Our customers build assembly and inspection cells, and they keep asking for a low, covered linear stage to carry tooling between stations. Plan on 500 a year. The cells run round the clock and people are fed up with re-tensioning and replacing drive parts, so nothing that pushes the carriage may wear or need adjusting. It needs 330 mm of stroke, 459 N continuous and 918 N peak, 3 m/s with nothing on it and 1 m/s with 60 kg, mounted level with the load centred. The continuous figure counts with the usual aluminium tooling plate (500 x 500 x 20 mm) on the carriage, in 25 °C air. Position feedback should resolve 2 µm or finer.

Everything, connectors included, has to stay within 720 x 260 x 95 mm and 25 kg. The machine face has two rows of five M8 threads, 140 mm apart in the row and 194 mm between rows, with 10 mm dowels 500 mm apart in line with the rows. Tooling plates bolt on with six M6 screws, 95 mm apart in rows 192 mm apart. The servo drive sits in the cabinet and gives three phases at up to 230 V. If control is lost at full speed, even with the motor still pushing, the stage has to survive hitting either end. Dropped screws and dust from above must stay out; the machine guards the sides. Greasing has to work from one side with the cover on, and the carriage must not slide about in transport.

We have our own milling, turning, sawing, grinding and assembly, and the usual outside firms for sheet metal, castings, mouldings, extrusions, stampings, springs, circuit boards, coil winding and plating.

# The design

## What the ratings ask for

The moving parts come to about 6 kg, so the full load is 66 kg. Peak force gives 918 / 66 = 13.9 m/s², and a controlled stop from 1 m/s takes 66 x 1² / (2 x 918) = 36 mm. Hitting an end costs ½ x 66 x 1² = 33 J loaded and ½ x 6 x 3² = 27 J bare.

The tooling screws span 190 mm, so the carriage is 220 long. With the stroke and 14 mm of overrun at each end it needs 578 mm. The base is 600 long.

## Pushing without wear, under 95 mm

| Drive | At the brief's limits | Verdict |
|---|---|---|
| Toothed belt | 459 N on a 40 mm pulley is 9.2 N·m at 1,430 rpm | Belt wears and needs tension |
| Ball screw, 20 mm lead | 3 m/s is 9,000 rpm; 720 − 578 = 142 mm left for bearings and motor | Too fast, too long, and it wears |
| Ironless linear motor | No magnet pull; needs two facing magnet rows, and its heat leaves through a thin coil edge | Poor for continuous force |
| Iron-core linear motor | Flat track, coil bolted straight to the carriage | Chosen; the magnet pull is its price |

Twelve wound teeth stand over fourteen poles of 12.5 mm. I estimate 108 N/A, still to be tested, so 459 N needs 4.25 A. A hot phase has 4.0 ohm, and 3 x 4.25² x 4.0 = 217 W goes into the carriage. The tooling plate is therefore part of the cooling.

## Living with 2.8 kN of magnet pull

The core is drawn to the track with an estimated 2.8 kN, across a 0.8 mm gap.

- **Guide:** two size 15 rails, 156 apart, with four blocks. The motor sits 19 mm off centre, so the near rail takes (78 + 19) / 156 = 62 % of the pull. With the coil's 6 mm lengthwise offset and a quarter of the payload, the worst block carries about 1.1 kN of its 9.5 kN rating. With the load's centre 100 mm above the tool face, peak force adds 834 x 154 / (2 x 143) = 450 N, which makes about 1.5 kN.
- **Carriage web:** 14 mm thick. Leaving out the window's 86 mm of length, it bows 2,800 x 156³ / (48 x 69,000 x 30,600) = 0.10 mm.
- **Base:** rail seats and track bed are milled in one set-up, so their 24 mm difference in height doesn't depend on the extrusion.

## One channel for everything that isn't motor

There are 136 mm between the risers, and the track is 94 wide. Centred, it would leave 21 mm on each side and split cables, switches and stops between them. Moved 19 mm to the near side, it leaves one 40 mm channel along the far rail.

A flat, self-supporting cable of 15 x 2.5 mm lies there in a trough and rolls up against the carriage's underside. The height between its two runs gives a 25 mm bend radius, ten times its thickness. It carries three phases, earth and two screened signal pods. Clamp steps set a 10 % squeeze.

Three slotted optical switches give both limits and home. Three Hall latches give commutation at start-up. A magnetic scale and a sealed 1 µm read head sit outside the far wall, and a shim sets their 0.5 mm gap.

## Stopping 33 J in 12 mm

A rubber spring would peak at 2 x 33 / 0.012 = 5.5 kN and throw the load back. A hydraulic absorber at each end works at a steadier force and doesn't rebound. Each takes 34 J, or 50 J in an emergency, at up to 4.5 kN. A motor pushing on adds 918 x 0.012 = 11 J, 44 J in all.

If the blow went into an end plate, 38 mm up, it would pry on the plate's foot screws with 4,500 x 38 / 8.5 = 20 kN. The absorbers stand instead in mounts let 2.5 mm into the base floor, where the more loaded M6 screw sees about 3 kN. A steel dog under the carriage strikes them.

## Pieces and how they are made

| Piece | Material | Process, and what it asks |
|---|---|---|
| Base, carriage | 6063-T6 | Extruded, functional faces milled; constant section |
| End plates, manifold, buffer mounts, clamps, clamp seat, encoder bracket | 6061-T6 | Milled; inside corners take a cutter |
| Cover | 5052-H32, 3 mm | Laser cut, countersunk |
| Track plates | S235 | Milled, underside ground |
| Laminations (70,000 a year) | M400-50A | Stamped in one stroke, bonded |
| Core bars | S235, bare | Milled |
| Bobbins (6,000 a year) | PBT-GF30 | Moulded, with draft in the window |
| Slot liners | PET film | Die cut |
| Stop dog | S235 | Milled |
| Flag, end strips | DC01 | Laser cut; strips bent |
| Encoder shim | 304 stainless | Laser cut in a set of thicknesses |
| Hall holder, Hall board | Acetal, FR4 | Milled; etched and placed |

Rails, blocks, magnets, absorbers, scale, read head, switches, connectors and grease fittings are bought. The windings and the epoxy casting round the coil are made to this shape.

## Cover, grease and earth

The cover runs between the carriage's two tool strips and is held only at the end plates. It is 178 mm wide: at 170 mm it would end 0.5 mm short of the rails' outer faces and leave the scale outside. That leaves 20 mm for each tool strip. With an assumed 3,000 W/m²K, their 8,800 mm² pass the heat to the tooling plate at 217 / (3,000 x 0.0088) = 8.2 K, where strips of 24 mm would take 6.8 K. The cover's own weight bows it at most 0.86 mm of the 2 mm above the web (0.0140 N/mm over 600 mm, I = 401 mm⁴).

Four nipples on the far side each feed one block. The usual 500 mm tooling plate would overhang upright ones, so they point out of the manifold's side, 11.5 mm below the tool face. A gun with a slim 13 mm coupler and a straight pipe longer than 250 − 134.5 = 115.5 mm reaches them under the plate.

Earth seats and threads are cut after anodising, so the contacts are bare metal.

## Building it round live magnets

1. Fit mounts, absorbers, switches and scale to the base. Screw the near rail against its shoulder and lay the far one loose.
2. Lower the slider (carriage, coil unit and stop dog) onto the blocks while the base has no magnets. Run it to each end and screw the far rail down behind it.
3. Push the slider over one half of the bed and fit a track plate in the other half, then swap. This is why the track is in two pieces.
4. Lay in the cable. Fit read head, grease fittings, end plates and cover.

For service, the motor plug and the moving cable clamp are reached through a window in the carriage once the tooling plate and the cover are off. The wired sockets come out with the rear plate.

## Check against the brief

| Target | Verdict |
|---|---|
| 330 mm stroke | Met: 334 between the absorbers |
| 459 N continuous with the plate | To be tested; I expect the copper near 116 °C. Without a plate the limit is set to 300 N |
| 918 N peak | To be tested. Not available at 3 m/s: 108 V back-EMF plus 9.5 x 4.0 = 38 V exceeds the 133 V per phase; the buyer must say up to what speed it is needed |
| 3 m/s bare, 1 m/s with 60 kg | To be tested at 3 m/s, where voltage is tight and the winding's inductance has yet to be counted. The drive must limit speed by payload; the 13.5 kg tooling plate alone allows 1.8 m/s |
| 60 kg, level and centred | Not shown yet: worst block about 1.5 of 9.5 kN at peak force, with the load's centre 100 mm above the tool face, but a carriage at 58 °C over a base at 25 °C also spreads the blocks by 156 x 33 x 0.000023 = 0.12 mm. That side load and the guide's life round the clock have to be worked out |
| 2 µm feedback | Met: 1 µm |
| No wear in the drive | Met: no contact. The guide needs grease, and the cable flexes; its life at a 25 mm radius is still to be had from its maker |
| 720 x 260 x 95 mm | Met: 645 x 244.5 x 84, sockets and nipples included, which leaves 75 mm of length for the mating plugs |
| 25 kg | Met by estimate: 22.5 kg; weigh the first one |
| Survives either end | To be tested with the drive's speed limit working: 33 of 34 J, or 44 of 50 J with the motor pushing through the absorber's stroke. One dial setting must also suit both 66 kg at 1 m/s and 6 kg at 3 m/s, which is to be settled with the absorber's maker. Missed if that limit fails too: 7 mm of peak force before contact uses up the last 6 J. The drive needs a safety-rated speed monitor, separate from its control and set for the payload, that cuts the motor. The tightest case is 2 x 33 / 3² − 6 = 1.3 kg of tooling at 3 m/s: with peak force driving it on, the monitor has (50 − 33) / 918 = 18.5 mm, or 5.5 ms, to act, so its trip speed and reaction time have to be worked out |
| Machine and tooling patterns | Met: five M8 at 140 mm in rows 194 apart, 10 mm dowels 500 apart; six M6 at 95 mm in rows 192 apart |
| Dirt from above | Met for dropped screws over the motor. One that falls beside the cover can lie on the far ledge, 6.5 mm under the read head's path: that ledge still needs a guard. Against dust the cover reaches 178 / 2 = 89 mm from the middle, past the rails' outer faces at 85.5 and the scale's at 88.5; what dust still drifts in is to be tested. The sides are open, and steel chips from there will stick to the magnets. A hand leaning on the cover presses it onto the carriage: it needs a stiffer cover, unless the buyer's machine keeps hands off |
| Greasing from one side | Met: all four nipples point out of the far side, where a gun with a straight pipe reaches them under the usual 500 mm tooling plate |
| Held in transport | Met: an M3 screw through the rear plate draws the carriage onto its stop, and is stowed in the base in use. In A2-70 it holds 5.03 x 450 = 2.3 kN, 38 times the moving parts' weight |

## Still open before release

The model below counts on the drive's own speed limit. The separate speed monitor has still to be worked out, and holds up its release. So do the far ledge's guard and the guide's side load and life.

design.py (build123d, millimetres) builds the pieces and their assembly, and ends with product, the parts list, where each made piece names the folder of its shop programs. Its other words: bodies: what moves as one, the first standing still; joins: how the copies of a body hold; joints: a tree, each at 0 in the pose drawn; flexible: thin and springy; stops: copies that meet at the end of a range; followers: pushed along until they touch; cables: drawn only; order: each copy with the way it comes from, and how far; show: about six seconds of the product at work; stands: false if it is held, hung or bolted down; mounted: what a wall, door or bench holds; in_place: wound, tied or threaded where it sits; carries: the load of its use; yearly: how many are made in a year; spec: the ratings, loads, sizes and flows of such a product; aside: pushed off its place meanwhile; drives: what moves each axis; tools: tool points with their payload. Part 1 of 3:

FILE: design.py
"""Covered iron-core linear motor stage, 630 x 220 x 84, stroke 330, 459 N continuous."""
import math

from build123d import *


# ---- Threads and holes
COARSE = {3: 0.5, 4: 0.7, 5: 0.8, 6: 1.0}  # ISO 261 pitches
CLEAR = {3: 3.4, 4: 4.5, 5: 5.5, 6: 6.6, 8: 9.0}  # ISO 273 medium clearance holes
COUNTERBORE = {3: 6.5, 4: 8.0, 5: 9.5, 6: 11.0, 8: 15.0}  # for ISO 4762 heads
RUNOUT = 3  # pitches drilled beyond a blind thread
LEAD = 0.3  # lead-in chamfer of holes
DOWEL_D, DOWEL_L, DOWEL_IN = 5, 12, 7  # ISO 2338 pin, and how deep it is pressed in
DOWEL_PRESS, DOWEL_SLIP = 4.98, 5.03  # reamed holes that grip it and that slip over it
DOWEL_SLOT, SLOT_LEAD = (6, 5.05), 0.8  # the second dowel of a pair stands in a slot, which takes up the error of their pitch
REAM_STOCK, REAM_RUNOUT = 0.2, 0.6  # a reamer's pilot hole is so much narrower and deeper
SEAT_PLAY, SEAT_R = 0.2, 3.2  # of the pockets that locate a piece, and their inside corners
EARTH_D, EARTH_SINK = 10, 0.3  # bare seats of the earth screws, spot-faced after anodising

# ---- Base
BASE_L, WIDTH = 600, 220
LEDGE_Z, LEDGE_EDGE = 17, 1
WALL_Y, WALL_FILLET = 86.5, 2  # outer face of the rail risers
SEAT_Z = 41
RISER_Y, RISER_FILLET = 68, 1  # inner face of the risers
SHOULDER_Z, FLOAT = 43.5, 0.3  # rail shoulders; the far rail has room to be aligned
FLOOR_Z, BED_Z, BED_W = 18, 17, 96  # inner floor, and the track bed milled into it
PAD_Y, PAD_Z = 87, (25, 37)  # milled land for the scale
TROUGH_W, TROUGH_Z, TROUGH_R = 17, 10, 1  # guides the flat cable and gives its loop height; its floor is milled with the clamps' steps
MOUNT_Y, MOUNT_PITCH, MOUNT_SINK = 97, 140, 9  # M8 screws into the user's machine
LOCATE_X, LOCATE_D = 250, 10  # H7, for the user's dowels

# ---- Guide: size 15 low-profile rail and narrow block
RAIL_L, RAIL_W, RAIL_H, RAIL_Y = 580, 15, 12.5, 78
RAIL_PITCH, RAIL_HOLES, RAIL_BORE, RAIL_SINK = 60, 10, 7.5, 5.3
BLOCK_L, BLOCK_STEEL, BLOCK_W, BLOCK_H, BLOCK_GAP = 57, 40, 34, 24, 6
BLOCK_X, BLOCK_HOLES, BLOCK_THREAD = 71.5, 26, 7
BLOCK_Z = SEAT_Z + BLOCK_H

# ---- End plates and cover
PLATE_T, PLATE_H, PLATE_SHOULDER, PLATE_MIDDLE, PLATE_R, PLATE_FOOT_R = 15, 79, 75, 172, 3, 1
PLATE_SCREW_Y, PLATE_SCREW_Z, PLATE_SINK = 86, 8.5, 6.2
PLATE_DOWEL_Y = 62
HANDLE_Y, HANDLE_Z = 67, 28.5  # M6, for carrying handles
SIDE_Z = 11  # M4, for optional side covers
DIAL_HOLE = 15  # clears the front buffer's dial
COVER_L, COVER_W, COVER_T, COVER_R = BASE_L + 2 * PLATE_T, 178, 3, 2  # reaches over the rails and the scale
COVER_SCREW_X, COVER_SCREW_Y = 308.5, 71
CSK_D = 6.72  # ISO 10642 M3

# ---- Panel sockets, wired first and pushed through the rear plate from inside
POWER_SOCKET_Y, SIGNAL_SOCKET_Y, LIMIT_SOCKET_Y, SOCKET_Z = 8, 36, 60, 48
SOCKET_WALL, SOCKET_BACK = 4, 10  # of the plate under the flange; from there to the leads
PANEL_THREAD, PANEL_HOLE = {12: (16, 1.5), 8: (10, 0.75)}, {12: 16.5, 8: 10.2}  # by the plug's thread: M12 of IEC 61076-2-101, M8 of -104
FLANGE_FLATS, FLANGE_ROOM = {12: 18, 8: 12}, {12: (24, 5.5), 8: (17, 3.5)}  # a pocket of that height and corner keeps the flange from turning
PANEL_NUT, PANEL_NECK, PLUG_THREAD_L = {12: (19, 2.8), 8: (12, 2)}, {12: 9, 8: 7}, {12: 10, 8: 8}
NUT_SEAT_D, NUT_SINK = 23, 0.2  # bare seat that earths the power socket's shell

# ---- Carriage
POSE = 56
CARRIAGE_L, TOP_Z, STRIP_W, LIP_Z = 220, 84, 20, 64
WEB_Z, BELLY_Z, WEB_FILLET = 77, 63, 1  # top and underside of the web under the cover
CABLE_EDGE = 1.5  # radius of the edges that the flat cable runs over
STRIP_Y = WIDTH / 2 - STRIP_W
DATUM_Y = RAIL_Y - BLOCK_W / 2  # the near blocks lie against this shoulder
LIP_Y = RAIL_Y + BLOCK_W / 2 + 1
TOOL_X, TOOL_Y, TOOL_THREAD = 95, 96, 12  # M6, for the user's tooling plate
BLOCK_SCREW_Z, COIL_SCREW_Z = 72, 69.5  # floors of the counterbores
SERVICE_SCREW_Z = 72  # floor of the counterbores for clamp seat and Hall holder
WINDOW_AT, WINDOW_SIZE, WINDOW_R = (47, 37), (86, 42), 9  # two fingers reach the motor plug and the cable clamp through it
LOCK_Y, LOCK_Z = 101, 69.5  # M3, for the shipping lock
LOCK_SINK, STOW_Y, STOW_THREAD = 8, 74, 11  # its screw goes through the rear plate and draws the carriage onto its stop; in use it is stowed in the base
STRIP_SCREW_Y, STRIP_SCREW_Z = (78.5, 88), 71

# ---- End stops: a hydraulic shock absorber at each end, on a mount that is let into the base, and a dog under the carriage
STROKE, OVERRUN, BUFFER_STROKE = 330, 2, 12  # the dog meets a buffer so far beyond the stroke
TRAVEL = STROKE / 2 + OVERRUN + BUFFER_STROKE  # from the middle to where a buffer is fully in
BUFFER_Y, BUFFER_Z, DIAL_D, DIAL_DOT = 52.5, 38, 10.5, (2, 3)
BUFFER_THREAD, BUFFER_BODY, DIAL_L, ROD_D, BUTTON_D, BUTTON_L = (14, 1.5), 80, 7, 4, 10, 6
BUFFER_L = BUFFER_BODY + BUFFER_STROKE + BUTTON_L
BUFFER_NUT, BUFFER_SET = (17, 5), 71  # the lock nut's flats and height; it lies so far from the dial's face
STAND_L, STAND_W, STAND_Z, STAND_EDGE = 50, 19, (15.5, 47.5), 4  # the buffer's mount, chamfered to clear the blocks
STAND_THREAD, STAND_BORE, STAND_SCREW_XS, STAND_SCREW_Z = 14, 14.5, (21, 42), 23
DOG_L, DOG_Y, DOG_Z, DOG_SCREW_X, DOG_SCREW_Z, DOG_THREAD = 44, (47.5, 59.5), (32.5, 66), 13, 71, 16.5
DIAL_X = TRAVEL + DOG_L / 2 + BUTTON_L + BUFFER_BODY  # from the dog at mid-stroke
DOG_X = DIAL_X - COVER_L / 2  # which brings the front dial flush with its plate

# ---- Magnet track
POLE, MAGNET_W, SKEW = 12.5, 10, 3
MAGNET_L, MAGNET_T, MAGNET_SINK, MAGNET_PLAY = 70, 5, 0.5, 0.1
MOTOR_Y = -19  # off centre, which leaves a cable channel along the far rail
POLES, TRACK_W, TRACK_T, TRACK_GAP = 22, 94, 8.5, 0.2  # of one of the two plates
TRACK_L = POLES * POLE
TRACK_SCREW_Y, TRACK_SCREW_PITCH, TRACK_SINK = 41, 70, 5.5
MAGNET_Z = BED_Z + TRACK_T - MAGNET_SINK

# ---- Coil unit, twelve teeth over fourteen poles
AIR_GAP, COIL_X = 0.8, -6
COIL_Z = MAGNET_Z + MAGNET_T + AIR_GAP
CORE_H = BELLY_Z - COIL_Z
TEETH, TOOTH_W, TOOTH_H, END_TOOTH, CORE_L, CORE_R = 12, 6, 23, 3.8, 183, 0.3
SLOT_PITCH = 14 * POLE / TEETH
SHEET_T, SHEETS = 0.5, 140
STACK = SHEET_T * SHEETS
BAR_NECK, BAR_FOOT, BAR_LIP, BAR_FOOT_T, BAR_BELOW = 9, 14, 3, 3, 0.2  # T-bars, set just below the core's back
BAR_PLAY, BAR_FOOT_PLAY, BAR_SCREW_Y, BAR_DOWEL_Y = 0.2, 0.8, 22, 10
BAR_EARTH_Z, BAR_EARTH_THREAD = -3.3, 6.5  # M3 in the bar's end, for the core's earth wire
BOBBIN_H, BOBBIN_WALL, BOBBIN_Z, BOBBIN_PLAY, BOBBIN_DRAFT, BOBBIN_R = 22.2, 0.9, 0.5, 0.2, 0.5, 1
BOBBIN_TUBE, BOBBIN_FLANGE, BOBBIN_ROOT = (8.3, 73), (14, 79), 0.3  # the flanges leave room for the liner, also when moulded 0.2 over size
NOTCH_W, NOTCH_Y = 3.4, 36.9  # in the upper flange at both ends: for the start lead, and for a thermistor
STACK_PLAY = 0.7  # of the bobbin along the stack, whose height is set to half a sheet by their number
WINDING_T = 2.85  # four nested layers of 25 turns, 0.789 over the enamel: 2.84 thick, and 20.1 wide between flanges 20.4 apart
LINER_T = 0.25  # a film in every slot parts the phases, and the last windings from the end teeth
POT_L, POT_NEAR, POT_FAR = 186, 41, 45
BOSS_X, BOSS_Y, BOSS_Z = (76, POT_L / 2), (39, 64), (25, 43)  # holds the motor header up in the carriage's window
PTC_D, PTC_L, PTC_Y, PTC_TEETH = 3, 7, -38.5, (5, 6, 8)  # one on the end turns of a middle winding of each phase
PTC_Z = BOBBIN_Z + BOBBIN_H - BOBBIN_WALL

# ---- Hall board
HALL_X, HALL_Y, HALL_Z = 98, -12, 35
HALL_W, HALL_L, HALL_T, HALL_R, HALL_SCREW_Y = 20, 56, 1.6, 1, 14.5
HALL_STEP = POLE / 3  # 60 electrical degrees between the latches; the middle one inverts, so the signals lie 120 apart
HEADER_Y, HEADER_DEPTH, HEADER_H, HEADER_PITCH = 25, 4, 4.25, 1.25  # JST GH
HOLDER_H = BELLY_Z - HALL_Z - HALL_T
HOLDER_POCKET_W, HOLDER_POCKET_H, HOLDER_FOOT, HOLDER_R = 16, 6, 7, 3.5

# ---- Encoder, magnetic under a steel cover strip, so that grease and dust don't disturb it
SCALE_L, SCALE_W, SCALE_T, READ_GAP = 400, 10, 1.5, 0.5
SCALE_Z = sum(PAD_Z) / 2
HEAD_X, HEAD_L, HEAD_W, HEAD_H, HEAD_SCREW_X = -20, 36, 13.5, 15, 9
HEAD_PLUG_D, HEAD_PLUG_L = 10, 28  # M8
HEAD_Y = PAD_Y + SCALE_T + READ_GAP
SHIM_T = 0.6  # chosen from 0.3 to 1.0 on fitting: it sets the head's gap within 0.15, which the extruded side alone would not hold
BRACKET_Y = WIDTH / 2 + SHIM_T
BRACKET_L, BRACKET_T, BRACKET_TOP, BRACKET_LEDGE, BRACKET_SCREW_Z, BRACKET_SINK = 32, 5, 78, 3, 72, 3.3

# ---- Limit and home switches
SWITCH_Y, SWITCH_W, SWITCH_T, SWITCH_H, SWITCH_SLOT = 60, 13.4, 6, 13, 6
SWITCH_FOOT, SWITCH_SCREW_X, SWITCH_SCREW_Y = 3, 7, 3.8
HOME_X, LIMIT_X = -135, (STROKE + OVERRUN) / 2
FLAG_L, FLAG_T, FLAG_Z, FLAG_SCREW_X, FLAG_SCREW_Z = 30, 1, (25.5, 44), 9, 39
SWITCH_XS = [DOG_X + x for x in (-LIMIT_X - FLAG_L / 2, HOME_X, LIMIT_X + FLAG_L / 2)]
SWITCH_PLUG, SWITCH_PLUG_OUT, SWITCH_PLUG_Z = (6.5, 4.25, 4), 4, 2.7  # width, height and depth of its header
LEAD_D, CLIP_XS, CLIP_Y = 3, (100, -10, -105), 64.5  # P-clips keep the switches' lead away from the rolling loop
P_CLIP_NYLON_D = 3  # diameter of the cable or bundle that it holds
P_CLIP_NYLON_W = 10  # width of the band
P_CLIP_NYLON_T = 1.2  # thickness of the band
P_CLIP_NYLON_BEND = 1  # inner radius of the upper leg's bend
P_CLIP_NYLON_HOLE = 4.4  # screw hole
P_CLIP_NYLON_HX = 9.5  # from the cable's axis to the screw
P_CLIP_NYLON_END = 14.5  # from the cable's axis to the legs' end
CLIP_TOP, WASHER_T = FLOOR_Z + 2 * P_CLIP_NYLON_T + 0.2, 0.8

# ---- Flat cable of six pods (U, V, W, PE, sensors, encoder) and its clamps
POD, PODS, BAND_Y = 2.5, 6, 37.5
LOWER_Z, UPPER_Z = TROUGH_Z + POD / 2, BELLY_Z - POD / 2  # it rolls between trough and carriage at a radius of 25, ten times its thickness
CLAMP_L, CLAMP_H, CLAMP_Y, CLAMP_R, CLAMP_SCREW_X, CLAMP_SCREW_Y = 18, 6, (-8, 20), 3.5, 4, 13
CLAMP_GAP, LOOP_SPARE = 2.25, 14  # the clamps squeeze the pods by 10 %; the loop stays so far from them
CLAMP_X = 22  # the loop's two clamps stand one over the other at mid-stroke
FIXED_CLAMP_XS, FIXED_CLAMP_Z = (CLAMP_X, 268), TROUGH_Z + CLAMP_GAP
SHELF_Z, SHELF_END, SHELF_PAD_W, SHELF_SCREW_Y = (55, BELLY_Z - POD), 32, 14, 28  # the clamp seat, which reaches under the window
MOVING_CLAMP_Z = SHELF_Z[1] + CLAMP_GAP  # its step for the clamp stays clear of the carriage, so that only its pad bears
PLUG_W, PLUG_H, PLUG_SOCKET_L, PLUG_OUT, PLUG_Z = 15.6, 7.4, 10, 10, 68  # four poles at 3 mm
PLUG_Y = BAND_Y - POD
RISE_X = 292  # where the leads rise to the sockets, beyond the carriage's reach
BASE_EARTH, CARRIAGE_EARTH = (RISE_X, -14), (98, 54)
RING_T, RING_L, BARREL_Z, LOCK_WASHER_T = 0.75, 11, 1.7, 0.5

# ---- Central greasing
TUBE_D, TUBE_Z, ELBOW_X = 3, 58.5, 116.5
NIPPLE_X, NIPPLE_PITCH, NIPPLE_Z = 92, 10, 72.5  # they point to the side, to be reached under the tooling plate; room for a slim coupler of 13
MANIFOLD_X, MANIFOLD_W, MANIFOLD_Z, MANIFOLD_H = (19, 114), 14, 60.5, 17
NIPPLE_THREAD, OUTLET_THREAD, PASSAGE_D = 6.5, 5, 3  # a narrow passage joins the two threads, so that neither cuts into the other
MANIFOLD_SCREW_XS, MANIFOLD_SCREW_Z, MANIFOLD_SINK = (25, 67), 68, 4.5
OUTLET_Y, OUTLET_Z = 118, MANIFOLD_Z - 4  # the manifold's elbows, and where the tubes leave them
END_STRIP_W, END_STRIP_T, END_STRIP_Z, END_STRIP_R = 184, 1, (66, 76), 2
GUTTER_W, GUTTER_OUT, GUTTER_LIP, GUTTER_Z, GUTTER_RELIEF = 50, 10, 4.5, 67, 1.5  # carries the tube across the track, above the flat cable

# ---- Patterns
SIDES = (-1, 1)
RAIL_SPOTS = [((k - (RAIL_HOLES - 1) / 2) * RAIL_PITCH, s * RAIL_Y) for s in SIDES for k in range(RAIL_HOLES)]
MOUNT_SPOTS = [(k * MOUNT_PITCH, s * MOUNT_Y) for s in SIDES for k in range(-2, 3)]
LOCATE_SPOTS = [(e * LOCATE_X, s * MOUNT_Y) for s in SIDES for e in SIDES]
TRACK_XS = [e * TRACK_L / 2 for e in SIDES]
MAGNET_XS = [(k - (POLES - 1) / 2) * POLE for k in range(POLES)]
TRACK_SPOTS = [((k - 1.5) * TRACK_SCREW_PITCH, s * TRACK_SCREW_Y) for s in SIDES for k in range(4)]
TRACK_DOWELS = [(e * TRACK_SCREW_PITCH, TRACK_SCREW_Y) for e in SIDES]
BED_SPOTS = [(at + x, MOTOR_Y + y) for at in TRACK_XS for x, y in TRACK_SPOTS]
BED_DOWELS = [(at + x, MOTOR_Y + y) for at in TRACK_XS for x, y in TRACK_DOWELS]
SWITCH_SPOTS = [(x + SWITCH_SCREW_X, SWITCH_Y + s * SWITCH_SCREW_Y) for x in SWITCH_XS for s in SIDES]
CLAMP_SPOTS = [(e * CLAMP_SCREW_X, CLAMP_SCREW_Y) for e in SIDES]
FIXED_CLAMP_SPOTS = [(at + x, BAND_Y + y) for at in FIXED_CLAMP_XS for x, y in CLAMP_SPOTS]
PLATE_SPOTS = [(k * PLATE_SCREW_Y, PLATE_SCREW_Z) for k in (-1, 0, 1)]
PLATE_DOWELS = [(s * PLATE_DOWEL_Y, PLATE_SCREW_Z) for s in SIDES]
HANDLE_SPOTS = [(s * HANDLE_Y, HANDLE_Z) for s in SIDES]
SOCKET_SPOTS = [(size, (y, SOCKET_Z)) for size, y in ((12, POWER_SOCKET_Y), (12, SIGNAL_SOCKET_Y), (8, LIMIT_SOCKET_Y))]
STOW_SPOT = (STOW_Y, PLATE_SCREW_Z)
STAND_XS = [DOG_X + e * (DIAL_X - BUFFER_SET) for e in SIDES]
STAND_SPOTS = [(at + e * x, BUFFER_Y) for e, at in zip(SIDES, STAND_XS) for x in STAND_SCREW_XS]
DOG_PATTERN = [(e * DOG_SCREW_X, sum(DOG_Y) / 2) for e in SIDES]
DOG_SPOTS = [(DOG_X + x, y) for x, y in DOG_PATTERN]
COVER_SPOTS = [(e * COVER_SCREW_X, k * COVER_SCREW_Y) for e in SIDES for k in (-1, 0, 1)]
PLATE_TOP_SPOTS = [(x - BASE_L / 2, y) for x, y in COVER_SPOTS if x > 0]
BLOCK_PLACES = [(e * BLOCK_X, s * RAIL_Y) for s in SIDES for e in SIDES]
BLOCK_PATTERN = [(e * BLOCK_HOLES / 2, s * BLOCK_HOLES / 2) for e in SIDES for s in SIDES]
BLOCK_SPOTS = [(x + u, y + v) for x, y in BLOCK_PLACES for u, v in BLOCK_PATTERN]
STRIP_BORES = [p for p in BLOCK_SPOTS if abs(p[1]) > STRIP_Y]
WEB_BORES = [p for p in BLOCK_SPOTS if abs(p[1]) < STRIP_Y]
TOOL_SPOTS = [(k * TOOL_X, s * TOOL_Y) for s in SIDES for k in (-1, 0, 1)]
TOOTH_XS = [(k - (TEETH - 1) / 2) * SLOT_PITCH for k in range(TEETH)]
BAR_XS = TOOTH_XS[1::3]
COIL_SPOTS = [(COIL_X + x, MOTOR_Y + s * BAR_SCREW_Y) for x in BAR_XS for s in SIDES]
COIL_DOWELS = [(COIL_X + BAR_XS[0], MOTOR_Y + BAR_DOWEL_Y), (COIL_X + BAR_XS[-1], MOTOR_Y - BAR_DOWEL_Y)]  # in a hole, and in a slot
LINER_XS = [(k - TEETH / 2) * SLOT_PITCH for k in range(TEETH + 1)]
PTC_SPOTS = [(TOOTH_XS[k], PTC_Y) for k in PTC_TEETH]
HOLDER_SPOTS = [(0, s * HALL_SCREW_Y) for s in SIDES]
HALL_SPOTS = [(HALL_X + x, HALL_Y + y) for x, y in HOLDER_SPOTS]
CLIP_SPOTS = [(x, CLIP_Y - P_CLIP_NYLON_HX) for x in CLIP_XS]
FLAG_SPOTS = [(e * FLAG_SCREW_X, FLAG_SCREW_Z) for e in SIDES]
MOVING_CLAMP_SPOTS = [(CLAMP_X + x, BAND_Y + y) for x, y in CLAMP_SPOTS]
SHELF_PATTERN = [(e * CLAMP_SCREW_X, SHELF_SCREW_Y) for e in SIDES]
SHELF_SPOTS = [(CLAMP_X + x, BAND_Y + y) for x, y in SHELF_PATTERN]
END_STRIP_SPOTS = [(s * y, STRIP_SCREW_Z) for s in SIDES for y in STRIP_SCREW_Y]
LOCK_SPOTS = [(s * LOCK_Y, LOCK_Z) for s in SIDES]
NIPPLE_XS = [NIPPLE_X + (k - 1.5) * NIPPLE_PITCH for k in range(4)]
MANIFOLD_SPOTS = [(x, MANIFOLD_SCREW_Z) for x in MANIFOLD_SCREW_XS]
BRACKET_SPOTS = [(e * HEAD_SCREW_X, BRACKET_SCREW_Z) for e in SIDES]
HEAD_SPOTS = [(e * HEAD_SCREW_X, SCALE_Z) for e in SIDES]
ENCODER_SPOTS = [(HEAD_X + x, z) for x, z in BRACKET_SPOTS]

# ---- Middle and size of the locating pockets; those in the base are open to the trough
STAND_POCKETS = [((x + e * STAND_L / 2, BUFFER_Y), (STAND_L + SEAT_PLAY, STAND_W + 2 * SEAT_R)) for e, x in zip(SIDES, STAND_XS)]
CLAMP_POCKETS = [((x, BAND_Y + CLAMP_SCREW_Y), (CLAMP_L + SEAT_PLAY, 2 * (CLAMP_Y[1] - CLAMP_SCREW_Y + 1))) for x in FIXED_CLAMP_XS]
DOG_POCKET = ((DOG_X, sum(DOG_Y) / 2), (DOG_L + SEAT_PLAY, DOG_Y[1] - DOG_Y[0] + 2 * SEAT_R))

# ---- Depths of the blind threads
RAIL_THREAD, BED_THREAD, END_THREAD, SMALL_THREAD, SIDE_THREAD, FOOT_THREAD, SWITCH_THREAD = 10, 10.5, 13, 8, 8.5, 10, 6

UP, DOWN = (Align.CENTER, Align.CENTER, Align.MIN), (Align.CENTER, Align.CENTER, Align.MAX)


def on(face, level, spots):
    """A place for each spot on the face that looks along face ("+X" to "-Z") and lies at level."""
    k = "XYZ".index(face[1])
    out = [0, 0, 0]
    out[k] = int(face[0] + "1")
    return [Location(Plane(origin=(*p[:k], level, *p[k:]), z_dir=out, x_dir=(0, 1, 0) if k == 0 else (1, 0, 0))) for p in spots]


def bored(places, *steps, lead=LEAD):
    """A stepped hole at each place: (diameter, depth) from the widest on, with a lead-in."""
    with Locations(*places):
        for d, depth in steps:
            Cylinder(d / 2, depth, align=DOWN, mode=Mode.SUBTRACT)
        if lead:
            Cone(steps[0][0] / 2, steps[0][0] / 2 + lead, lead, align=DOWN, mode=Mode.SUBTRACT)


def tapped(places, d, depth):
    """A blind metric thread at each place, with its core hole."""
    bored(places, (d, depth), (d - COARSE[d], depth + RUNOUT * COARSE[d]))


def reamed(places, d):
    """A blind dowel hole at each place, with its pilot hole."""
    bored(places, (d, DOWEL_IN), (round(d, 1) - REAM_STOCK, DOWEL_IN + REAM_RUNOUT))


def slotted(place, depth, pilot):
    """A dowel's slot along the place's x, drawn out from a drilled hole that is pilot deep."""
    bored([place], (DOWEL_D - REAM_STOCK, pilot), lead=SLOT_LEAD)
    with BuildSketch(mode=Mode.PRIVATE) as slot:
        SlotOverall(*DOWEL_SLOT)
    extrude(place * slot.sketch, amount=-depth, mode=Mode.SUBTRACT)


def pocketed(face, level, pockets, radius, depth):
    """A pocket with round corners for each (middle, size) on that face."""
    for middle, size in pockets:
        with BuildSketch(mode=Mode.PRIVATE) as pocket:
            RectangleRounded(*size, radius)
        extrude(on(face, level, [middle])[0] * pocket.sketch, amount=-depth, mode=Mode.SUBTRACT)


def slab(xs, ys, zs, mode=Mode.ADD):
    """A box between two values on each axis."""
    with Locations((sum(xs) / 2, sum(ys) / 2, sum(zs) / 2)):
        Box(abs(xs[1] - xs[0]), abs(ys[1] - ys[0]), abs(zs[1] - zs[0]), mode=mode)


def both(size, middle=0):
    return middle - size / 2, middle + size / 2


def outline(corners):
    """A face through the corners: (u, v), or (u, v, radius) where it is rounded."""
    with BuildSketch(mode=Mode.PRIVATE) as sketch:
        with BuildLine():
            Polyline([c[:2] for c in corners], close=True)
        make_face()
        for radius in {c[2] for c in corners if len(c) > 2}:
            spots = [c[:2] for c in corners if c[2:] == (radius,)]
            fillet([v for v in sketch.vertices() if any(math.dist((v.X, v.Y), p) < 1e-6 for p in spots)], radius)
    return sketch.sketch


def mirrored(corners):
    """The other half of an outline that is symmetric about u = 0."""
    return [(-c[0], *c[1:]) for c in reversed(corners)]


# ================================================================ Frame
def base_section(stock=0):
    """The base across Y and Z; with stock, the extrusion that it is milled from."""
    def half(shoulder, pad):
        return [(WIDTH / 2, -stock), (WIDTH / 2, LEDGE_Z, LEDGE_EDGE), (WALL_Y, LEDGE_Z, WALL_FILLET), *pad,
                (WALL_Y, SEAT_Z + stock), (shoulder + stock, SEAT_Z + stock), (shoulder + stock, SHOULDER_Z),
                (RISER_Y, SHOULDER_Z, RISER_FILLET), (RISER_Y, FLOOR_Z, RISER_FILLET)]
    pad = [(WALL_Y, PAD_Z[0]), (PAD_Y + stock, PAD_Z[0]), (PAD_Y + stock, PAD_Z[1]), (WALL_Y, PAD_Z[1])]
    near, far = both(TROUGH_W, BAND_Y)
    trough = [(far, FLOOR_Z, TROUGH_R), (far, TROUGH_Z + stock, TROUGH_R), (near, TROUGH_Z + stock, TROUGH_R), (near, FLOOR_Z)]
    return half(RAIL_Y - RAIL_W / 2 - FLOAT, pad) + trough + mirrored(half(RAIL_Y - RAIL_W / 2, []))


def make_base():
    with BuildPart() as base:
        with BuildSketch(Plane.YZ):
            add(outline(base_section()))
        extrude(amount=BASE_L / 2, both=True)
        slab(both(BASE_L), both(BED_W, MOTOR_Y), (BED_Z, FLOOR_Z), Mode.SUBTRACT)
        bored(on("+Z", LEDGE_Z, MOUNT_SPOTS), (COUNTERBORE[8], MOUNT_SINK), (CLEAR[8], LEDGE_Z))
        bored(on("+Z", LEDGE_Z, LOCATE_SPOTS), (LOCATE_D, LEDGE_Z))
        tapped(on("+Z", SEAT_Z, RAIL_SPOTS), 4, RAIL_THREAD)
        tapped(on("+Z", BED_Z, BED_SPOTS), 5, BED_THREAD)
        reamed(on("+Z", BED_Z, BED_DOWELS), DOWEL_PRESS)
        tapped(on("+Z", FLOOR_Z, SWITCH_SPOTS), 3, SWITCH_THREAD)
        tapped(on("+Z", FLOOR_Z, CLIP_SPOTS), 4, SIDE_THREAD)
        pocketed("+Z", FLOOR_Z, CLAMP_POCKETS, SEAT_R, FLOOR_Z - FIXED_CLAMP_Z)
        tapped(on("+Z", FIXED_CLAMP_Z, FIXED_CLAMP_SPOTS), 3, SMALL_THREAD)
        pocketed("+Z", FLOOR_Z, STAND_POCKETS, SEAT_R, FLOOR_Z - STAND_Z[0])
        tapped(on("+Z", STAND_Z[0], STAND_SPOTS), 6, FOOT_THREAD)
        bored(on("+Z", BED_Z, [BASE_EARTH]), (EARTH_D, EARTH_SINK), lead=0)
        tapped(on("+Z", BED_Z - EARTH_SINK, [BASE_EARTH]), 4, SIDE_THREAD)
        tapped(on("+X", BASE_L / 2, [STOW_SPOT]), 3, STOW_THREAD)
        for face, x in (("-X", -BASE_L / 2), ("+X", BASE_L / 2)):
            tapped(on(face, x, PLATE_SPOTS), 6, END_THREAD)
            reamed(on(face, x, PLATE_DOWELS), DOWEL_PRESS)
    return base.part


def plate_section():
    half = [(WIDTH / 2, 0, PLATE_FOOT_R), (WIDTH / 2, PLATE_SHOULDER, PLATE_R), (PLATE_MIDDLE / 2, PLATE_SHOULDER, PLATE_R), (PLATE_MIDDLE / 2, PLATE_H)]
    return half + mirrored(half)


def end_plate():
    """What both end plates share. The inner face lies at x = 0."""
    with BuildPart(mode=Mode.PRIVATE) as plate:
        with BuildSketch(Plane.YZ):
            add(outline(plate_section()))
        extrude(amount=PLATE_T)
        bored(on("+X", PLATE_T, PLATE_SPOTS), (COUNTERBORE[6], PLATE_SINK), (CLEAR[6], PLATE_T))
        tapped(on("+X", PLATE_T, HANDLE_SPOTS), 6, SMALL_THREAD)
        first, second = on("-X", 0, PLATE_DOWELS)
        reamed([first], DOWEL_SLIP)
        slotted(second, DOWEL_IN, DOWEL_IN + REAM_RUNOUT)
        tapped(on("+Z", PLATE_H, PLATE_TOP_SPOTS), 3, SMALL_THREAD)
        for face, y in (("-Y", -WIDTH / 2), ("+Y", WIDTH / 2)):
            tapped(on(face, y, [(PLATE_T / 2, SIDE_Z)]), 4, SIDE_THREAD)
    return plate.part


def make_front_plate():
    with BuildPart() as plate:
        add(end_plate())
        bored(on("+X", PLATE_T, [(-BUFFER_Y, BUFFER_Z)]), (DIAL_HOLE, PLATE_T))
    return plate.part


def make_rear_plate():
    with BuildPart() as plate:
        add(end_plate())
        for size, spot in SOCKET_SPOTS:
            height, corner = FLANGE_ROOM[size]
            pocketed("-X", 0, [(spot, (FLANGE_FLATS[size] + SEAT_PLAY, height))], corner, PLATE_T - SOCKET_WALL)
            bored(on("+X", PLATE_T, [spot]), (PANEL_HOLE[size], SOCKET_WALL))
        bored(on("+X", PLATE_T, [(POWER_SOCKET_Y, SOCKET_Z)]), (NUT_SEAT_D, NUT_SINK), lead=0)
        bored(on("+X", PLATE_T, [(LOCK_Y, LOCK_Z)]), (COUNTERBORE[3], LOCK_SINK), (CLEAR[3], PLATE_T))
        bored(on("+X", PLATE_T, [STOW_SPOT]), (CLEAR[3], PLATE_T))
    return plate.part


def make_cover():
    with BuildPart() as cover:
        with BuildSketch():
            RectangleRounded(COVER_L, COVER_W, COVER_R)
        extrude(amount=COVER_T)
        bored(on("+Z", COVER_T, COVER_SPOTS), (CLEAR[3], COVER_T), lead=(CSK_D - CLEAR[3]) / 2)
    return cover.part


# ================================================================ Guide
def rail_section(play=0):
    """Two ball tracks on each side: one in the top corner, one under the head."""
    w, h = RAIL_W / 2 + play, RAIL_H
    with BuildSketch(mode=Mode.PRIVATE) as section:
        with BuildLine():
            Polyline((0, 0), (w - 0.5, 0), (w, 0.5), (w, 4), (w - 2, 6), (w - 2, 7.6))
            RadiusArc((w - 2, 7.6), (w, 9.8 - play), 2.6)
            Line((w, 9.8 - play), (w, h - 1.6 + play))
            RadiusArc((w, h - 1.6 + play), (w - 1.6, h + play), 2)
            Polyline((w - 1.6, h + play), (0, h + play), (0, 0))
        make_face()
        mirror(about=Plane.YZ)
    return section.sketch


def make_rail():
    with BuildPart() as rail:
        with BuildSketch(Plane.YZ):
            add(rail_section())
        extrude(amount=RAIL_L / 2, both=True)
        bored(on("+Z", RAIL_H, [(x, 0) for x, y in RAIL_SPOTS if y > 0]), (RAIL_BORE, RAIL_SINK), (CLEAR[4], RAIL_H))
    return rail.part


def make_block():
    """Steel body, return caps and wipers in one, the grease port toward +x; its balls are left out"""
    with BuildPart() as block:
        slab(both(BLOCK_STEEL), both(BLOCK_W), (BLOCK_GAP, BLOCK_H))
        chamfer(block.edges().filter_by(Axis.X), 0.5)
        slab(both(BLOCK_L - 3), both(BLOCK_W - 0.8), (BLOCK_GAP, BLOCK_H - 0.8))
        slab(both(BLOCK_L), both(BLOCK_W - 2), (BLOCK_GAP, BLOCK_H - 1.4))
        with BuildSketch(Plane.YZ):
            add(rail_section(0.04))
        extrude(amount=BLOCK_L / 2, both=True, mode=Mode.SUBTRACT)
        bored(on("+Z", BLOCK_H, BLOCK_PATTERN), (4, BLOCK_THREAD), lead=0)
        bored(on("+X", BLOCK_L / 2, [(0, TUBE_Z - SEAT_Z)]), (4, 6), lead=0)
    return block.part


# ================================================================ Carriage
def carriage_section(stock=0):
    """The carriage across Y and Z; with stock, the extrusion that it is milled from."""
    def half(datum):
        return [(datum + stock, BELLY_Z - stock), (datum + stock, BLOCK_Z - stock), (LIP_Y, BLOCK_Z - stock), (LIP_Y, LIP_Z - stock),
                (WIDTH / 2, LIP_Z - stock), (WIDTH / 2, TOP_Z + stock), (STRIP_Y, TOP_Z + stock), (STRIP_Y, WEB_Z, WEB_FILLET)]
    return half(DATUM_Y - FLOAT) + mirrored(half(DATUM_Y))


def make_carriage():
    with BuildPart() as carriage:
        with BuildSketch(Plane.YZ):
            add(outline(carriage_section()))
        extrude(amount=CARRIAGE_L / 2, both=True)
        fillet(carriage.edges().filter_by(Axis.Y).group_by(Axis.Z)[0], CABLE_EDGE)
        tapped(on("+Z", TOP_Z, TOOL_SPOTS), 6, TOOL_THREAD)
        for z, spots in ((TOP_Z, STRIP_BORES), (WEB_Z, WEB_BORES)):
            bored(on("+Z", z, spots), (COUNTERBORE[4], z - BLOCK_SCREW_Z), (CLEAR[4], z - BLOCK_Z))
        bored(on("+Z", WEB_Z, COIL_SPOTS), (COUNTERBORE[5], WEB_Z - COIL_SCREW_Z), (CLEAR[5], WEB_Z - BELLY_Z))
        reamed(on("-Z", BELLY_Z, COIL_DOWELS), DOWEL_PRESS)
        bored(on("+Z", WEB_Z, HALL_SPOTS + SHELF_SPOTS), (COUNTERBORE[3], WEB_Z - SERVICE_SCREW_Z), (CLEAR[3], WEB_Z - BELLY_Z))
        pocketed("+Z", WEB_Z, [(WINDOW_AT, WINDOW_SIZE)], WINDOW_R, WEB_Z - BELLY_Z)
        belly = carriage.faces().filter_by(Plane.XY).sort_by(Axis.Z)[0]
        fillet(belly.inner_wires().sort_by(SortBy.LENGTH)[-1].edges(), CABLE_EDGE)  # the window's rim
        pocketed("-Z", BELLY_Z, [DOG_POCKET], SEAT_R, DOG_Z[1] - BELLY_Z)
        bored(on("+Z", WEB_Z, DOG_SPOTS), (COUNTERBORE[6], WEB_Z - DOG_SCREW_Z), (CLEAR[6], WEB_Z - DOG_Z[1]))
        bored(on("-Z", BELLY_Z, [CARRIAGE_EARTH]), (EARTH_D, EARTH_SINK), lead=0)
        tapped(on("-Z", BELLY_Z + EARTH_SINK, [CARRIAGE_EARTH]), 4, SIDE_THREAD)
        tapped(on("+Y", WIDTH / 2, ENCODER_SPOTS + MANIFOLD_SPOTS), 4, SIDE_THREAD)
        for face, x in (("-X", -CARRIAGE_L / 2), ("+X", CARRIAGE_L / 2)):
            tapped(on(face, x, END_STRIP_SPOTS + LOCK_SPOTS), 3, SMALL_THREAD)
    return carriage.part


def strip_section(edge):
    """The end strip's flat, with a relief on each side of the gutter, whose tongue reaches down to edge."""
    (low, high), root, notch = END_STRIP_Z, GUTTER_Z + 3 * END_STRIP_T, GUTTER_W / 2 + GUTTER_RELIEF
    half = [(GUTTER_W / 2, edge), (GUTTER_W / 2, root), (notch, root), (notch, low), (END_STRIP_W / 2, low, END_STRIP_R), (END_STRIP_W / 2, high, END_STRIP_R)]
    return half + mirrored(half)


def make_end_strip():
    """Its gutter carries a grease tube. It lies on the carriage's end at x = 0."""
    t = END_STRIP_T
    with BuildPart() as strip:
        with BuildSketch(Plane.YZ):
            add(outline(strip_section(GUTTER_Z + 2 * t)))
            with Locations(*END_STRIP_SPOTS):
                Circle(CLEAR[3] / 2, mode=Mode.SUBTRACT)
        extrude(amount=t)
        with BuildSketch(Plane.XZ):
            add(outline([(0, GUTTER_Z + 3 * t), (0, GUTTER_Z, 2 * t), (GUTTER_OUT, GUTTER_Z, 2 * t), (GUTTER_OUT, GUTTER_Z + GUTTER_LIP),
                         (GUTTER_OUT - t, GUTTER_Z + GUTTER_LIP), (GUTTER_OUT - t, GUTTER_Z + t, t), (t, GUTTER_Z + t, t), (t, GUTTER_Z + 3 * t)]))
        extrude(amount=GUTTER_W / 2, both=True)
    return strip.part


def make_manifold():
    """Four passages, each with a nipple in the outer side and an elbow below. It lies on the carriage's side at y = 0."""
    with BuildPart() as manifold:
        slab(MANIFOLD_X, (0, MANIFOLD_W), (MANIFOLD_Z, MANIFOLD_Z + MANIFOLD_H))
        outlets = on("-Z", MANIFOLD_Z, [(x, OUTLET_Y - WIDTH / 2) for x in NIPPLE_XS])
        tapped(outlets, 6, OUTLET_THREAD)
        bored(outlets, (PASSAGE_D, NIPPLE_Z - MANIFOLD_Z), lead=0)
        tapped(on("+Y", MANIFOLD_W, [(x, NIPPLE_Z) for x in NIPPLE_XS]), 6, NIPPLE_THREAD)
        bored(on("+Y", MANIFOLD_W, MANIFOLD_SPOTS), (COUNTERBORE[4], MANIFOLD_SINK), (CLEAR[4], MANIFOLD_W))
    return manifold.part


# ================================================================ End stops
def make_buffer_mount():
    """The face toward the carriage lies at x = 0. Its screws sit under the buffer, which is put in after them."""
    with BuildPart() as mount:
        slab((0, STAND_L), both(STAND_W), STAND_Z)
        chamfer(mount.edges().filter_by(Axis.X).group_by(Axis.Z)[-1], STAND_EDGE)
        bored(on("+X", STAND_L, [(0, BUFFER_Z)]), (STAND_BORE, STAND_L - STAND_THREAD), (BUFFER_THREAD[0], STAND_L))
        bored(on("+Z", STAND_Z[1], [(x, 0) for x in STAND_SCREW_XS]), (COUNTERBORE[6], STAND_Z[1] - STAND_SCREW_Z), (CLEAR[6], STAND_Z[1] - STAND_Z[0]), lead=0)
    return mount.part


def make_stop_dog():
    """Its ends strike the buffers, and its far side carries the switches' flag."""
    with BuildPart() as dog:
        slab(both(DOG_L), DOG_Y, DOG_Z)
        tapped(on("+Z", DOG_Z[1], DOG_PATTERN), 6, DOG_THREAD)
        tapped(on("+Y", DOG_Y[1], FLAG_SPOTS), 3, SMALL_THREAD)
    return dog.part


def make_buffer():
    """The threaded body, whose end stops the plunger's button. The knurled dial at z = 0 sets the damping; it is set and locked before the end plate goes on.
    Oil, piston and return spring are left out"""
    with BuildPart() as buffer:
        with BuildSketch():
            Circle(DIAL_D / 2)
            with PolarLocations(DIAL_D / 2 + 0.1, 30):
                Circle(0.35, mode=Mode.SUBTRACT)  # knurl
        extrude(amount=DIAL_L)
        bored(on("-Z", 0, [DIAL_DOT]), (1.2, 1), lead=0)
        with Locations((0, 0, DIAL_L)):
            Cylinder(BUFFER_THREAD[0] / 2, BUFFER_BODY - DIAL_L, align=UP)
        bored(on("+Z", BUFFER_BODY, [(0, 0)]), (ROD_D + 0.05, 3 * BUFFER_STROKE), lead=0)
    return buffer.part


def make_buffer_plunger():
    with BuildPart() as plunger:
        with Locations((0, 0, BUFFER_L)):
            Cylinder(BUTTON_D / 2, BUTTON_L, align=DOWN)
            chamfer(plunger.edges().group_by(Axis.Z)[-1], 0.5)
            Cylinder(ROD_D / 2, BUTTON_L + 2.5 * BUFFER_STROKE, align=DOWN)
    return plunger.part


# ================================================================ Motor
def track_section():
    """The plate's ends follow the magnets' skew, so that the next plate carries the pitch on."""
    lean = TRACK_W / 2 * math.tan(math.radians(SKEW))
    return [(e * (TRACK_L - TRACK_GAP) / 2 + s * lean, s * TRACK_W / 2) for e, s in ((-1, -1), (1, -1), (1, 1), (-1, 1))]


def make_track_plate():
    with BuildPart() as plate:
        with BuildSketch():
            add(outline(track_section()))
        extrude(amount=TRACK_T)
        with BuildSketch(Plane.XY.offset(TRACK_T)):
            with Locations(*[(x, 0) for x in MAGNET_XS]):
                Rectangle(MAGNET_W + MAGNET_PLAY, TRACK_W + POLE, rotation=-SKEW)
        extrude(amount=-MAGNET_SINK, mode=Mode.SUBTRACT)
        bored(on("+Z", TRACK_T, TRACK_SPOTS), (COUNTERBORE[5], TRACK_SINK), (CLEAR[5], TRACK_T), lead=0)
        first, second = on("-Z", 0, TRACK_DOWELS)
        bored([first], (DOWEL_SLIP, TRACK_T))
        slotted(second, TRACK_T, TRACK_T)
    return plate.part


def make_magnet():
    """Magnetised along z."""
    with BuildPart() as magnet:
        Box(MAGNET_W, MAGNET_L, MAGNET_T)
        chamfer(magnet.edges().filter_by(Axis.Y), 0.2)
    return magnet.part


def lamination_section():
    """Teeth downward from the yoke, a narrow tooth at each end, and four T-slots in the back."""
    end, lip = CORE_L / 2, CORE_H - BAR_LIP
    neck, foot, floor = (BAR_NECK + BAR_PLAY) / 2, (BAR_FOOT + BAR_FOOT_PLAY) / 2, lip - BAR_FOOT_T - BAR_PLAY
    corners = [(-end, 0), (END_TOOTH - end, 0), (END_TOOTH - end, TOOTH_H)]
    for x in TOOTH_XS:
        corners += [(x - TOOTH_W / 2, TOOTH_H), (x - TOOTH_W / 2, 0), (x + TOOTH_W / 2, 0), (x + TOOTH_W / 2, TOOTH_H)]
    corners += [(end - END_TOOTH, TOOTH_H), (end - END_TOOTH, 0), (end, 0), (end, CORE_H)]
    flank = [(neck, CORE_H), (neck, lip), (foot, lip), (foot, floor)]
    for x in reversed(BAR_XS):
        corners += [(x + u, v) for u, v in flank + mirrored(flank)]
    return [(u, v, CORE_R) for u, v in corners + [(-end, CORE_H)]]


def make_lamination():
    with BuildPart() as lamination:
        with BuildSketch():
            add(outline(lamination_section()))
        extrude(amount=SHEET_T)
    return lamination.part


def make_core_bar():
    """The core's back lies at z = 0. The bar stays bare, and its foot bears on the cut edge of every sheet, so it earths them all."""
    height = BAR_LIP + BAR_FOOT_T
    with BuildPart() as bar:
        slab(both(BAR_FOOT), both(STACK), (-height, -BAR_LIP))
        slab(both(BAR_NECK), both(STACK), (-BAR_LIP, -BAR_BELOW))
        bored(on("+Z", -BAR_BELOW, [(0, s * BAR_SCREW_Y) for s in SIDES]), (5, height))
        bored(on("+Z", -BAR_BELOW, [(0, BAR_DOWEL_Y)]), (DOWEL_SLIP, height))
        slotted(on("+Z", -BAR_BELOW, [(0, -BAR_DOWEL_Y)])[0], height, height)
        tapped(on("+Y", STACK / 2, [(0, BAR_EARTH_Z)]), 3, BAR_EARTH_THREAD)
    return bar.part


def bobbin_window():
    """The room for the tooth, which widens toward the yoke."""
    with BuildPart(mode=Mode.PRIVATE) as window:
        with BuildSketch():
            RectangleRounded(TOOTH_W + BOBBIN_PLAY, STACK + STACK_PLAY, BOBBIN_ROOT)
        extrude(amount=BOBBIN_H, taper=-BOBBIN_DRAFT)
    return window.part


def make_bobbin():
    with BuildPart() as bobbin:
        with BuildSketch():
            RectangleRounded(*BOBBIN_TUBE, BOBBIN_R)
        extrude(amount=BOBBIN_H)
        with BuildSketch(Plane.XY, Plane.XY.offset(BOBBIN_H - BOBBIN_WALL)):
            RectangleRounded(*BOBBIN_FLANGE, BOBBIN_R + WINDING_T)
        extrude(amount=BOBBIN_WALL)
        flanges = bobbin.faces().filter_by(Plane.XY).sort_by(Axis.Z)[1:3]
        fillet([e for f in flanges for e in f.inner_wires()[0].edges()], BOBBIN_ROOT)
        add(bobbin_window(), mode=Mode.SUBTRACT)
        for s in SIDES:
            slab(both(NOTCH_W), (s * NOTCH_Y, s * BOBBIN_FLANGE[1] / 2), (BOBBIN_H - BOBBIN_WALL, BOBBIN_H), Mode.SUBTRACT)
    return bobbin.part


def make_winding():
    """Its 100 turns as one ring"""
    with BuildPart() as winding:
        with BuildSketch():
            RectangleRounded(*(size + 2 * WINDING_T for size in BOBBIN_TUBE), BOBBIN_R + WINDING_T)
            RectangleRounded(*BOBBIN_TUBE, BOBBIN_R, mode=Mode.SUBTRACT)
        extrude(amount=BOBBIN_H - 2 * BOBBIN_WALL)
        chamfer([e for f in winding.faces().filter_by(Plane.XY) for e in f.inner_wires()[0].edges()], BOBBIN_ROOT)
    return winding.part


def make_slot_liner():
    """Drawn flat, with the tooth's height along its y."""
    with BuildPart() as liner:
        slab(both(BOBBIN_FLANGE[1]), (0, BOBBIN_H), (0, LINER_T))
    return liner.part


def make_potting():
    """The resin round the core, flush with its teeth and its back; what seeps between the windings and round the terminal is left out"""
    with BuildPart() as potting:
        slab(both(POT_L), (-POT_NEAR, POT_FAR), (0, CORE_H))
        fillet(potting.edges().filter_by(Axis.Z), 1.5)
        slab(BOSS_X, BOSS_Y, BOSS_Z)
        slab(both(CORE_L), both(STACK), (BOBBIN_Z, CORE_H), Mode.SUBTRACT)
        slab(both(TEETH * SLOT_PITCH + LINER_T), both(BOBBIN_FLANGE[1]), (BOBBIN_Z, BOBBIN_Z + BOBBIN_H), Mode.SUBTRACT)
        with Locations(*[(x, 0) for x in TOOTH_XS]):
            Box(TOOTH_W, STACK, BOBBIN_Z, align=UP, mode=Mode.SUBTRACT)
        with Locations(*[(e * (CORE_L - END_TOOTH) / 2, 0) for e in SIDES]):
            Box(END_TOOTH, STACK, BOBBIN_Z, align=UP, mode=Mode.SUBTRACT)
        with Locations((BOSS_X[0] + PLUG_SOCKET_L / 2, PLUG_Y - MOTOR_Y, PLUG_Z - COIL_Z)):
            Box(PLUG_SOCKET_L, PLUG_W, PLUG_H, mode=Mode.SUBTRACT)
        bored(on("+Z", PTC_Z + PTC_L, PTC_SPOTS), (PTC_D, PTC_L), lead=0)
        slab((BAR_XS[-1] - BAR_NECK / 2, BAR_XS[-1] + RING_L), (STACK / 2, BOSS_Y[0]), (CORE_H + 2 * BAR_EARTH_Z, CORE_H), Mode.SUBTRACT)
    return potting.part


def make_thermistor():
    """One pill of the triplet, in its two sleeves."""
    with BuildPart() as pill:
        Cylinder(PTC_D / 2, PTC_L, align=UP)
    return pill.part

# ================================================================ Sensors
def make_hall_board():
    with BuildPart() as board:
        with BuildSketch():
            RectangleRounded(HALL_W, HALL_L, HALL_R)
            with Locations(*HOLDER_SPOTS):
                Circle(1.6, mode=Mode.SUBTRACT)
        extrude(amount=HALL_T)
    return board.part


def holder_pockets():
    """Middle and length of each room for the board's parts; those for the headers are open to the ends."""
    return [(0, 2 * HALL_SCREW_Y - HOLDER_FOOT), *[(s * (HALL_SCREW_Y + HOLDER_FOOT / 2 + HALL_L / 8), HALL_L / 4) for s in SIDES]]


def make_hall_holder():
    with BuildPart() as holder:
        Box(HALL_W, HALL_L, HOLDER_H, align=UP)
        with BuildSketch():
            for y, length in holder_pockets():
                with Locations((0, y)):
                    RectangleRounded(HOLDER_POCKET_W, length, HOLDER_R)
        extrude(amount=HOLDER_POCKET_H, mode=Mode.SUBTRACT)
        tapped(on("-Z", 0, HOLDER_SPOTS) + on("+Z", HOLDER_H, HOLDER_SPOTS), 3, SMALL_THREAD)
    return holder.part


def make_scale():
    with BuildPart() as tape:
        slab(both(SCALE_L), (0, SCALE_T), both(SCALE_W))
    return tape.part


def make_read_head():
    """It reads along -y, and its M8 socket looks along +x."""
    with BuildPart() as head:
        slab(both(HEAD_L), (0, HEAD_W), both(HEAD_H))
        fillet(head.edges().filter_by(Axis.Y), 1)
        with Locations(*on("+X", HEAD_L / 2, [(HEAD_W / 2, 0)])):
            Cylinder(4, PLUG_THREAD_L[8], align=UP)
        bored(on("+Y", HEAD_W, [(x, 0) for x, z in HEAD_SPOTS]), (3, SMALL_THREAD), lead=0)
    return head.part


def make_encoder_plug():
    """Knurled coupling nut, grip and sleeve in one; key and contacts are left out"""
    with BuildPart() as plug:
        with BuildSketch():
            Circle(HEAD_PLUG_D / 2)
            with PolarLocations(HEAD_PLUG_D / 2 + 0.1, 24):
                Circle(0.35, mode=Mode.SUBTRACT)
        extrude(amount=10)
        Cylinder(HEAD_PLUG_D / 2 - 0.4, HEAD_PLUG_L - 6, align=UP)
        Cylinder(3, HEAD_PLUG_L, align=UP)
        Cylinder(4, PLUG_THREAD_L[8] + 1, align=UP, mode=Mode.SUBTRACT)
    return plug.part


def make_encoder_bracket():
    """It lies on its shim at y = 0; its ledge under the carriage sets the head's height."""
    foot, low, high = HEAD_Y + HEAD_W - BRACKET_Y, SCALE_Z - HEAD_H / 2, SCALE_Z + HEAD_H / 2
    with BuildPart() as bracket:
        with BuildSketch(Plane.YZ):
            add(outline([(BRACKET_T, low), (BRACKET_T, BRACKET_TOP), (0, BRACKET_TOP), (0, LIP_Z), (-BRACKET_LEDGE, LIP_Z),
                         (-BRACKET_LEDGE, high), (foot, high), (foot, low)]))
        extrude(amount=BRACKET_L / 2, both=True)
        bored(on("+Y", BRACKET_T, BRACKET_SPOTS), (CLEAR[4], BRACKET_T))
        bored(on("+Y", BRACKET_T, HEAD_SPOTS), (COUNTERBORE[3], BRACKET_SINK), (CLEAR[3], BRACKET_T - foot))
    return bracket.part


def make_encoder_shim():
    """Drawn flat, with the carriage's z along its y."""
    with BuildPart() as shim:
        slab(both(BRACKET_L), (LIP_Z + LEAD, BRACKET_TOP), (0, SHIM_T))
        bored(on("+Z", SHIM_T, BRACKET_SPOTS), (CLEAR[4], SHIM_T), lead=0)
    return shim.part


SWITCH_PORT = Pos(0, (SWITCH_PLUG[2] - SWITCH_W) / 2, SWITCH_PLUG_Z) * Rot(0, 0, 180)


def make_slot_switch():
    with BuildPart() as switch:
        slab(both(SWITCH_T), both(SWITCH_W), (0, SWITCH_H))
        slab((0, SWITCH_SCREW_X + 4), both(SWITCH_W), (0, SWITCH_FOOT))
        slab(both(SWITCH_T), both(SWITCH_SLOT), (SWITCH_FOOT + 2, SWITCH_H), Mode.SUBTRACT)
        bored(on("+Z", SWITCH_FOOT, [(SWITCH_SCREW_X, s * SWITCH_SCREW_Y) for s in SIDES]), (3.2, SWITCH_FOOT), lead=0)
        with Locations(SWITCH_PORT):
            shroud(*SWITCH_PLUG)
    return switch.part


def make_switch_flag():
    """Drawn flat, with the carriage's z along its y."""
    with BuildPart() as flag:
        slab(both(FLAG_L), FLAG_Z, (0, FLAG_T))
        bored(on("+Z", FLAG_T, FLAG_SPOTS), (CLEAR[3], FLAG_T), lead=0)
    return flag.part


# ================================================================ Cable holders, plugs and sockets
def make_cable_clamp():
    """A bar with round edges; the step that it is screwed to sets the squeeze."""
    with BuildPart() as clamp:
        slab(both(CLAMP_L), CLAMP_Y, (0, CLAMP_H))
        fillet(clamp.edges().filter_by(Axis.Z), CLAMP_R)
        fillet(clamp.edges().group_by(Axis.Z)[0], CABLE_EDGE)
        bored(on("-Z", 0, CLAMP_SPOTS), (CLEAR[3], CLAMP_H))
    return clamp.part


def make_clamp_seat():
    """It stays on the carriage, and does for the moving clamp what the trough does for the others. The cable's middle lies at y = 0."""
    with BuildPart() as seat:
        slab(both(CLAMP_L), (CLAMP_Y[0], SHELF_END), SHELF_Z)
        fillet(seat.edges().filter_by(Axis.Y).group_by(Axis.Z)[-1], CABLE_EDGE)
        slab(both(SHELF_PAD_W), (TROUGH_W / 2, SHELF_END), (SHELF_Z[1], MOVING_CLAMP_Z))
        slab(both(SHELF_PAD_W), (DATUM_Y - BAND_Y, SHELF_END), (MOVING_CLAMP_Z, BLOCK_Z))
        for z, spots in ((MOVING_CLAMP_Z, CLAMP_SPOTS), (BLOCK_Z, SHELF_PATTERN)):
            bored(on("+Z", z, spots), (3, z - SHELF_Z[0]))
    return seat.part


def make_p_clip_nylon_band():
    r, b = P_CLIP_NYLON_D / 2 + P_CLIP_NYLON_T / 2, P_CLIP_NYLON_BEND + P_CLIP_NYLON_T / 2  # to the middle of the band: the loop, the upper leg's bend
    zl, zu = r + P_CLIP_NYLON_T / 2, 1.5 * P_CLIP_NYLON_T + 0.2
    fall = math.asin((zl - zu - b) / (r + b))
    xb = (r + b) * math.cos(fall)
    deg = math.degrees(fall)
    with BuildPart() as band:
        with BuildLine(Plane.XZ) as path:
            Line((P_CLIP_NYLON_END, P_CLIP_NYLON_T / 2), (0, P_CLIP_NYLON_T / 2))
            CenterArc((0, zl), r, -90, -270 - deg)
            CenterArc((xb, zu + b), b, 180 - deg, 90 + deg)
            Line((xb, zu), (P_CLIP_NYLON_END, zu))
        with BuildSketch(Plane(origin=(P_CLIP_NYLON_END, 0, P_CLIP_NYLON_T / 2), x_dir=(0, 1, 0), z_dir=(-1, 0, 0))):
            Rectangle(P_CLIP_NYLON_W, P_CLIP_NYLON_T)
        sweep(path=path.line)
        with Locations((P_CLIP_NYLON_HX, 0)):
            Cylinder(P_CLIP_NYLON_HOLE / 2, 10, mode=Mode.SUBTRACT)
        fillet(band.edges().filter_by(Axis.Z).group_by(Axis.X)[-1], 0.4 * P_CLIP_NYLON_W)  # the legs' rounded ends
    return band.part


def shroud(width, height, depth):
    """The room for a plug, with its keyway, open toward +y."""
    slab(both(width - 2), (1 - depth / 2, depth / 2), both(height - 1.6), Mode.SUBTRACT)
    slab((width / 2 - 2, width / 2 - 1), (1 - depth / 2, depth / 2), (0, height / 2 - 0.4), Mode.SUBTRACT)


def make_header(width, height, depth):
    """A shrouded header; its middle is the origin."""
    with BuildPart() as header:
        Box(width, depth, height)
        shroud(width, height, depth)
    return header.part


def make_plug(width, height, depth, out):
    """The plug of that header, with its key and its latch."""
    with BuildPart() as plug:
        slab(both(width - 2.05), (1 - depth / 2, depth / 2), both(height - 1.65))
        slab((width / 2 - 1.95, width / 2 - 1.025), (1 - depth / 2, depth / 2), (0, height / 2 - 0.45))
        slab(both(width - 1.5), (depth / 2, depth / 2 + out), both(height - 1))
        slab(both(2.4), (depth / 2, depth / 2 + out / 2), (0, height / 2 + 0.8))
    return plug.part


def socket_body(size):
    """From the inside out: potted back, flange (its face at z = 0), the thread for the panel nut and that for the plug."""
    with BuildPart(mode=Mode.PRIVATE) as body:
        Cylinder(PANEL_THREAD[size][0] / 2 - 0.5, SOCKET_BACK, align=DOWN)
        with BuildSketch():
            RegularPolygon(FLANGE_FLATS[size] / 2, 6, major_radius=False, rotation=30)
        extrude(amount=-3)
        Cylinder(PANEL_THREAD[size][0] / 2, PANEL_NECK[size], align=UP)
        Cylinder(size / 2, PANEL_NECK[size] + PLUG_THREAD_L[size], align=UP)
    return body.part


def make_socket_shell():
    mouth = PANEL_NECK[12] + PLUG_THREAD_L[12]
    with BuildPart() as shell:
        add(socket_body(12))
        bored(on("-Z", -SOCKET_BACK, [(0, 0)]), (13, SOCKET_BACK), (9, SOCKET_BACK + mouth), lead=0)
        slab((3.8, 5), both(1.2), (PANEL_NECK[12] - 4, mouth - 1))  # key
    return shell.part


def make_socket_insert(rings, pin):
    """The insulator with its pins, and the resin over their tails; rings: (radius, count)."""
    with BuildPart() as insert:
        Cylinder(6.48, SOCKET_BACK, align=DOWN)
        Cylinder(4.48, PANEL_NECK[12] + 1, align=UP)
        for radius, count in rings:
            with PolarLocations(radius, count, start_angle=180 / count):
                Cylinder(pin / 2, PANEL_NECK[12] + 7, align=UP)
        slab((3.78, 5), both(1.24), both(8, PANEL_NECK[12]), Mode.SUBTRACT)
    return insert.part
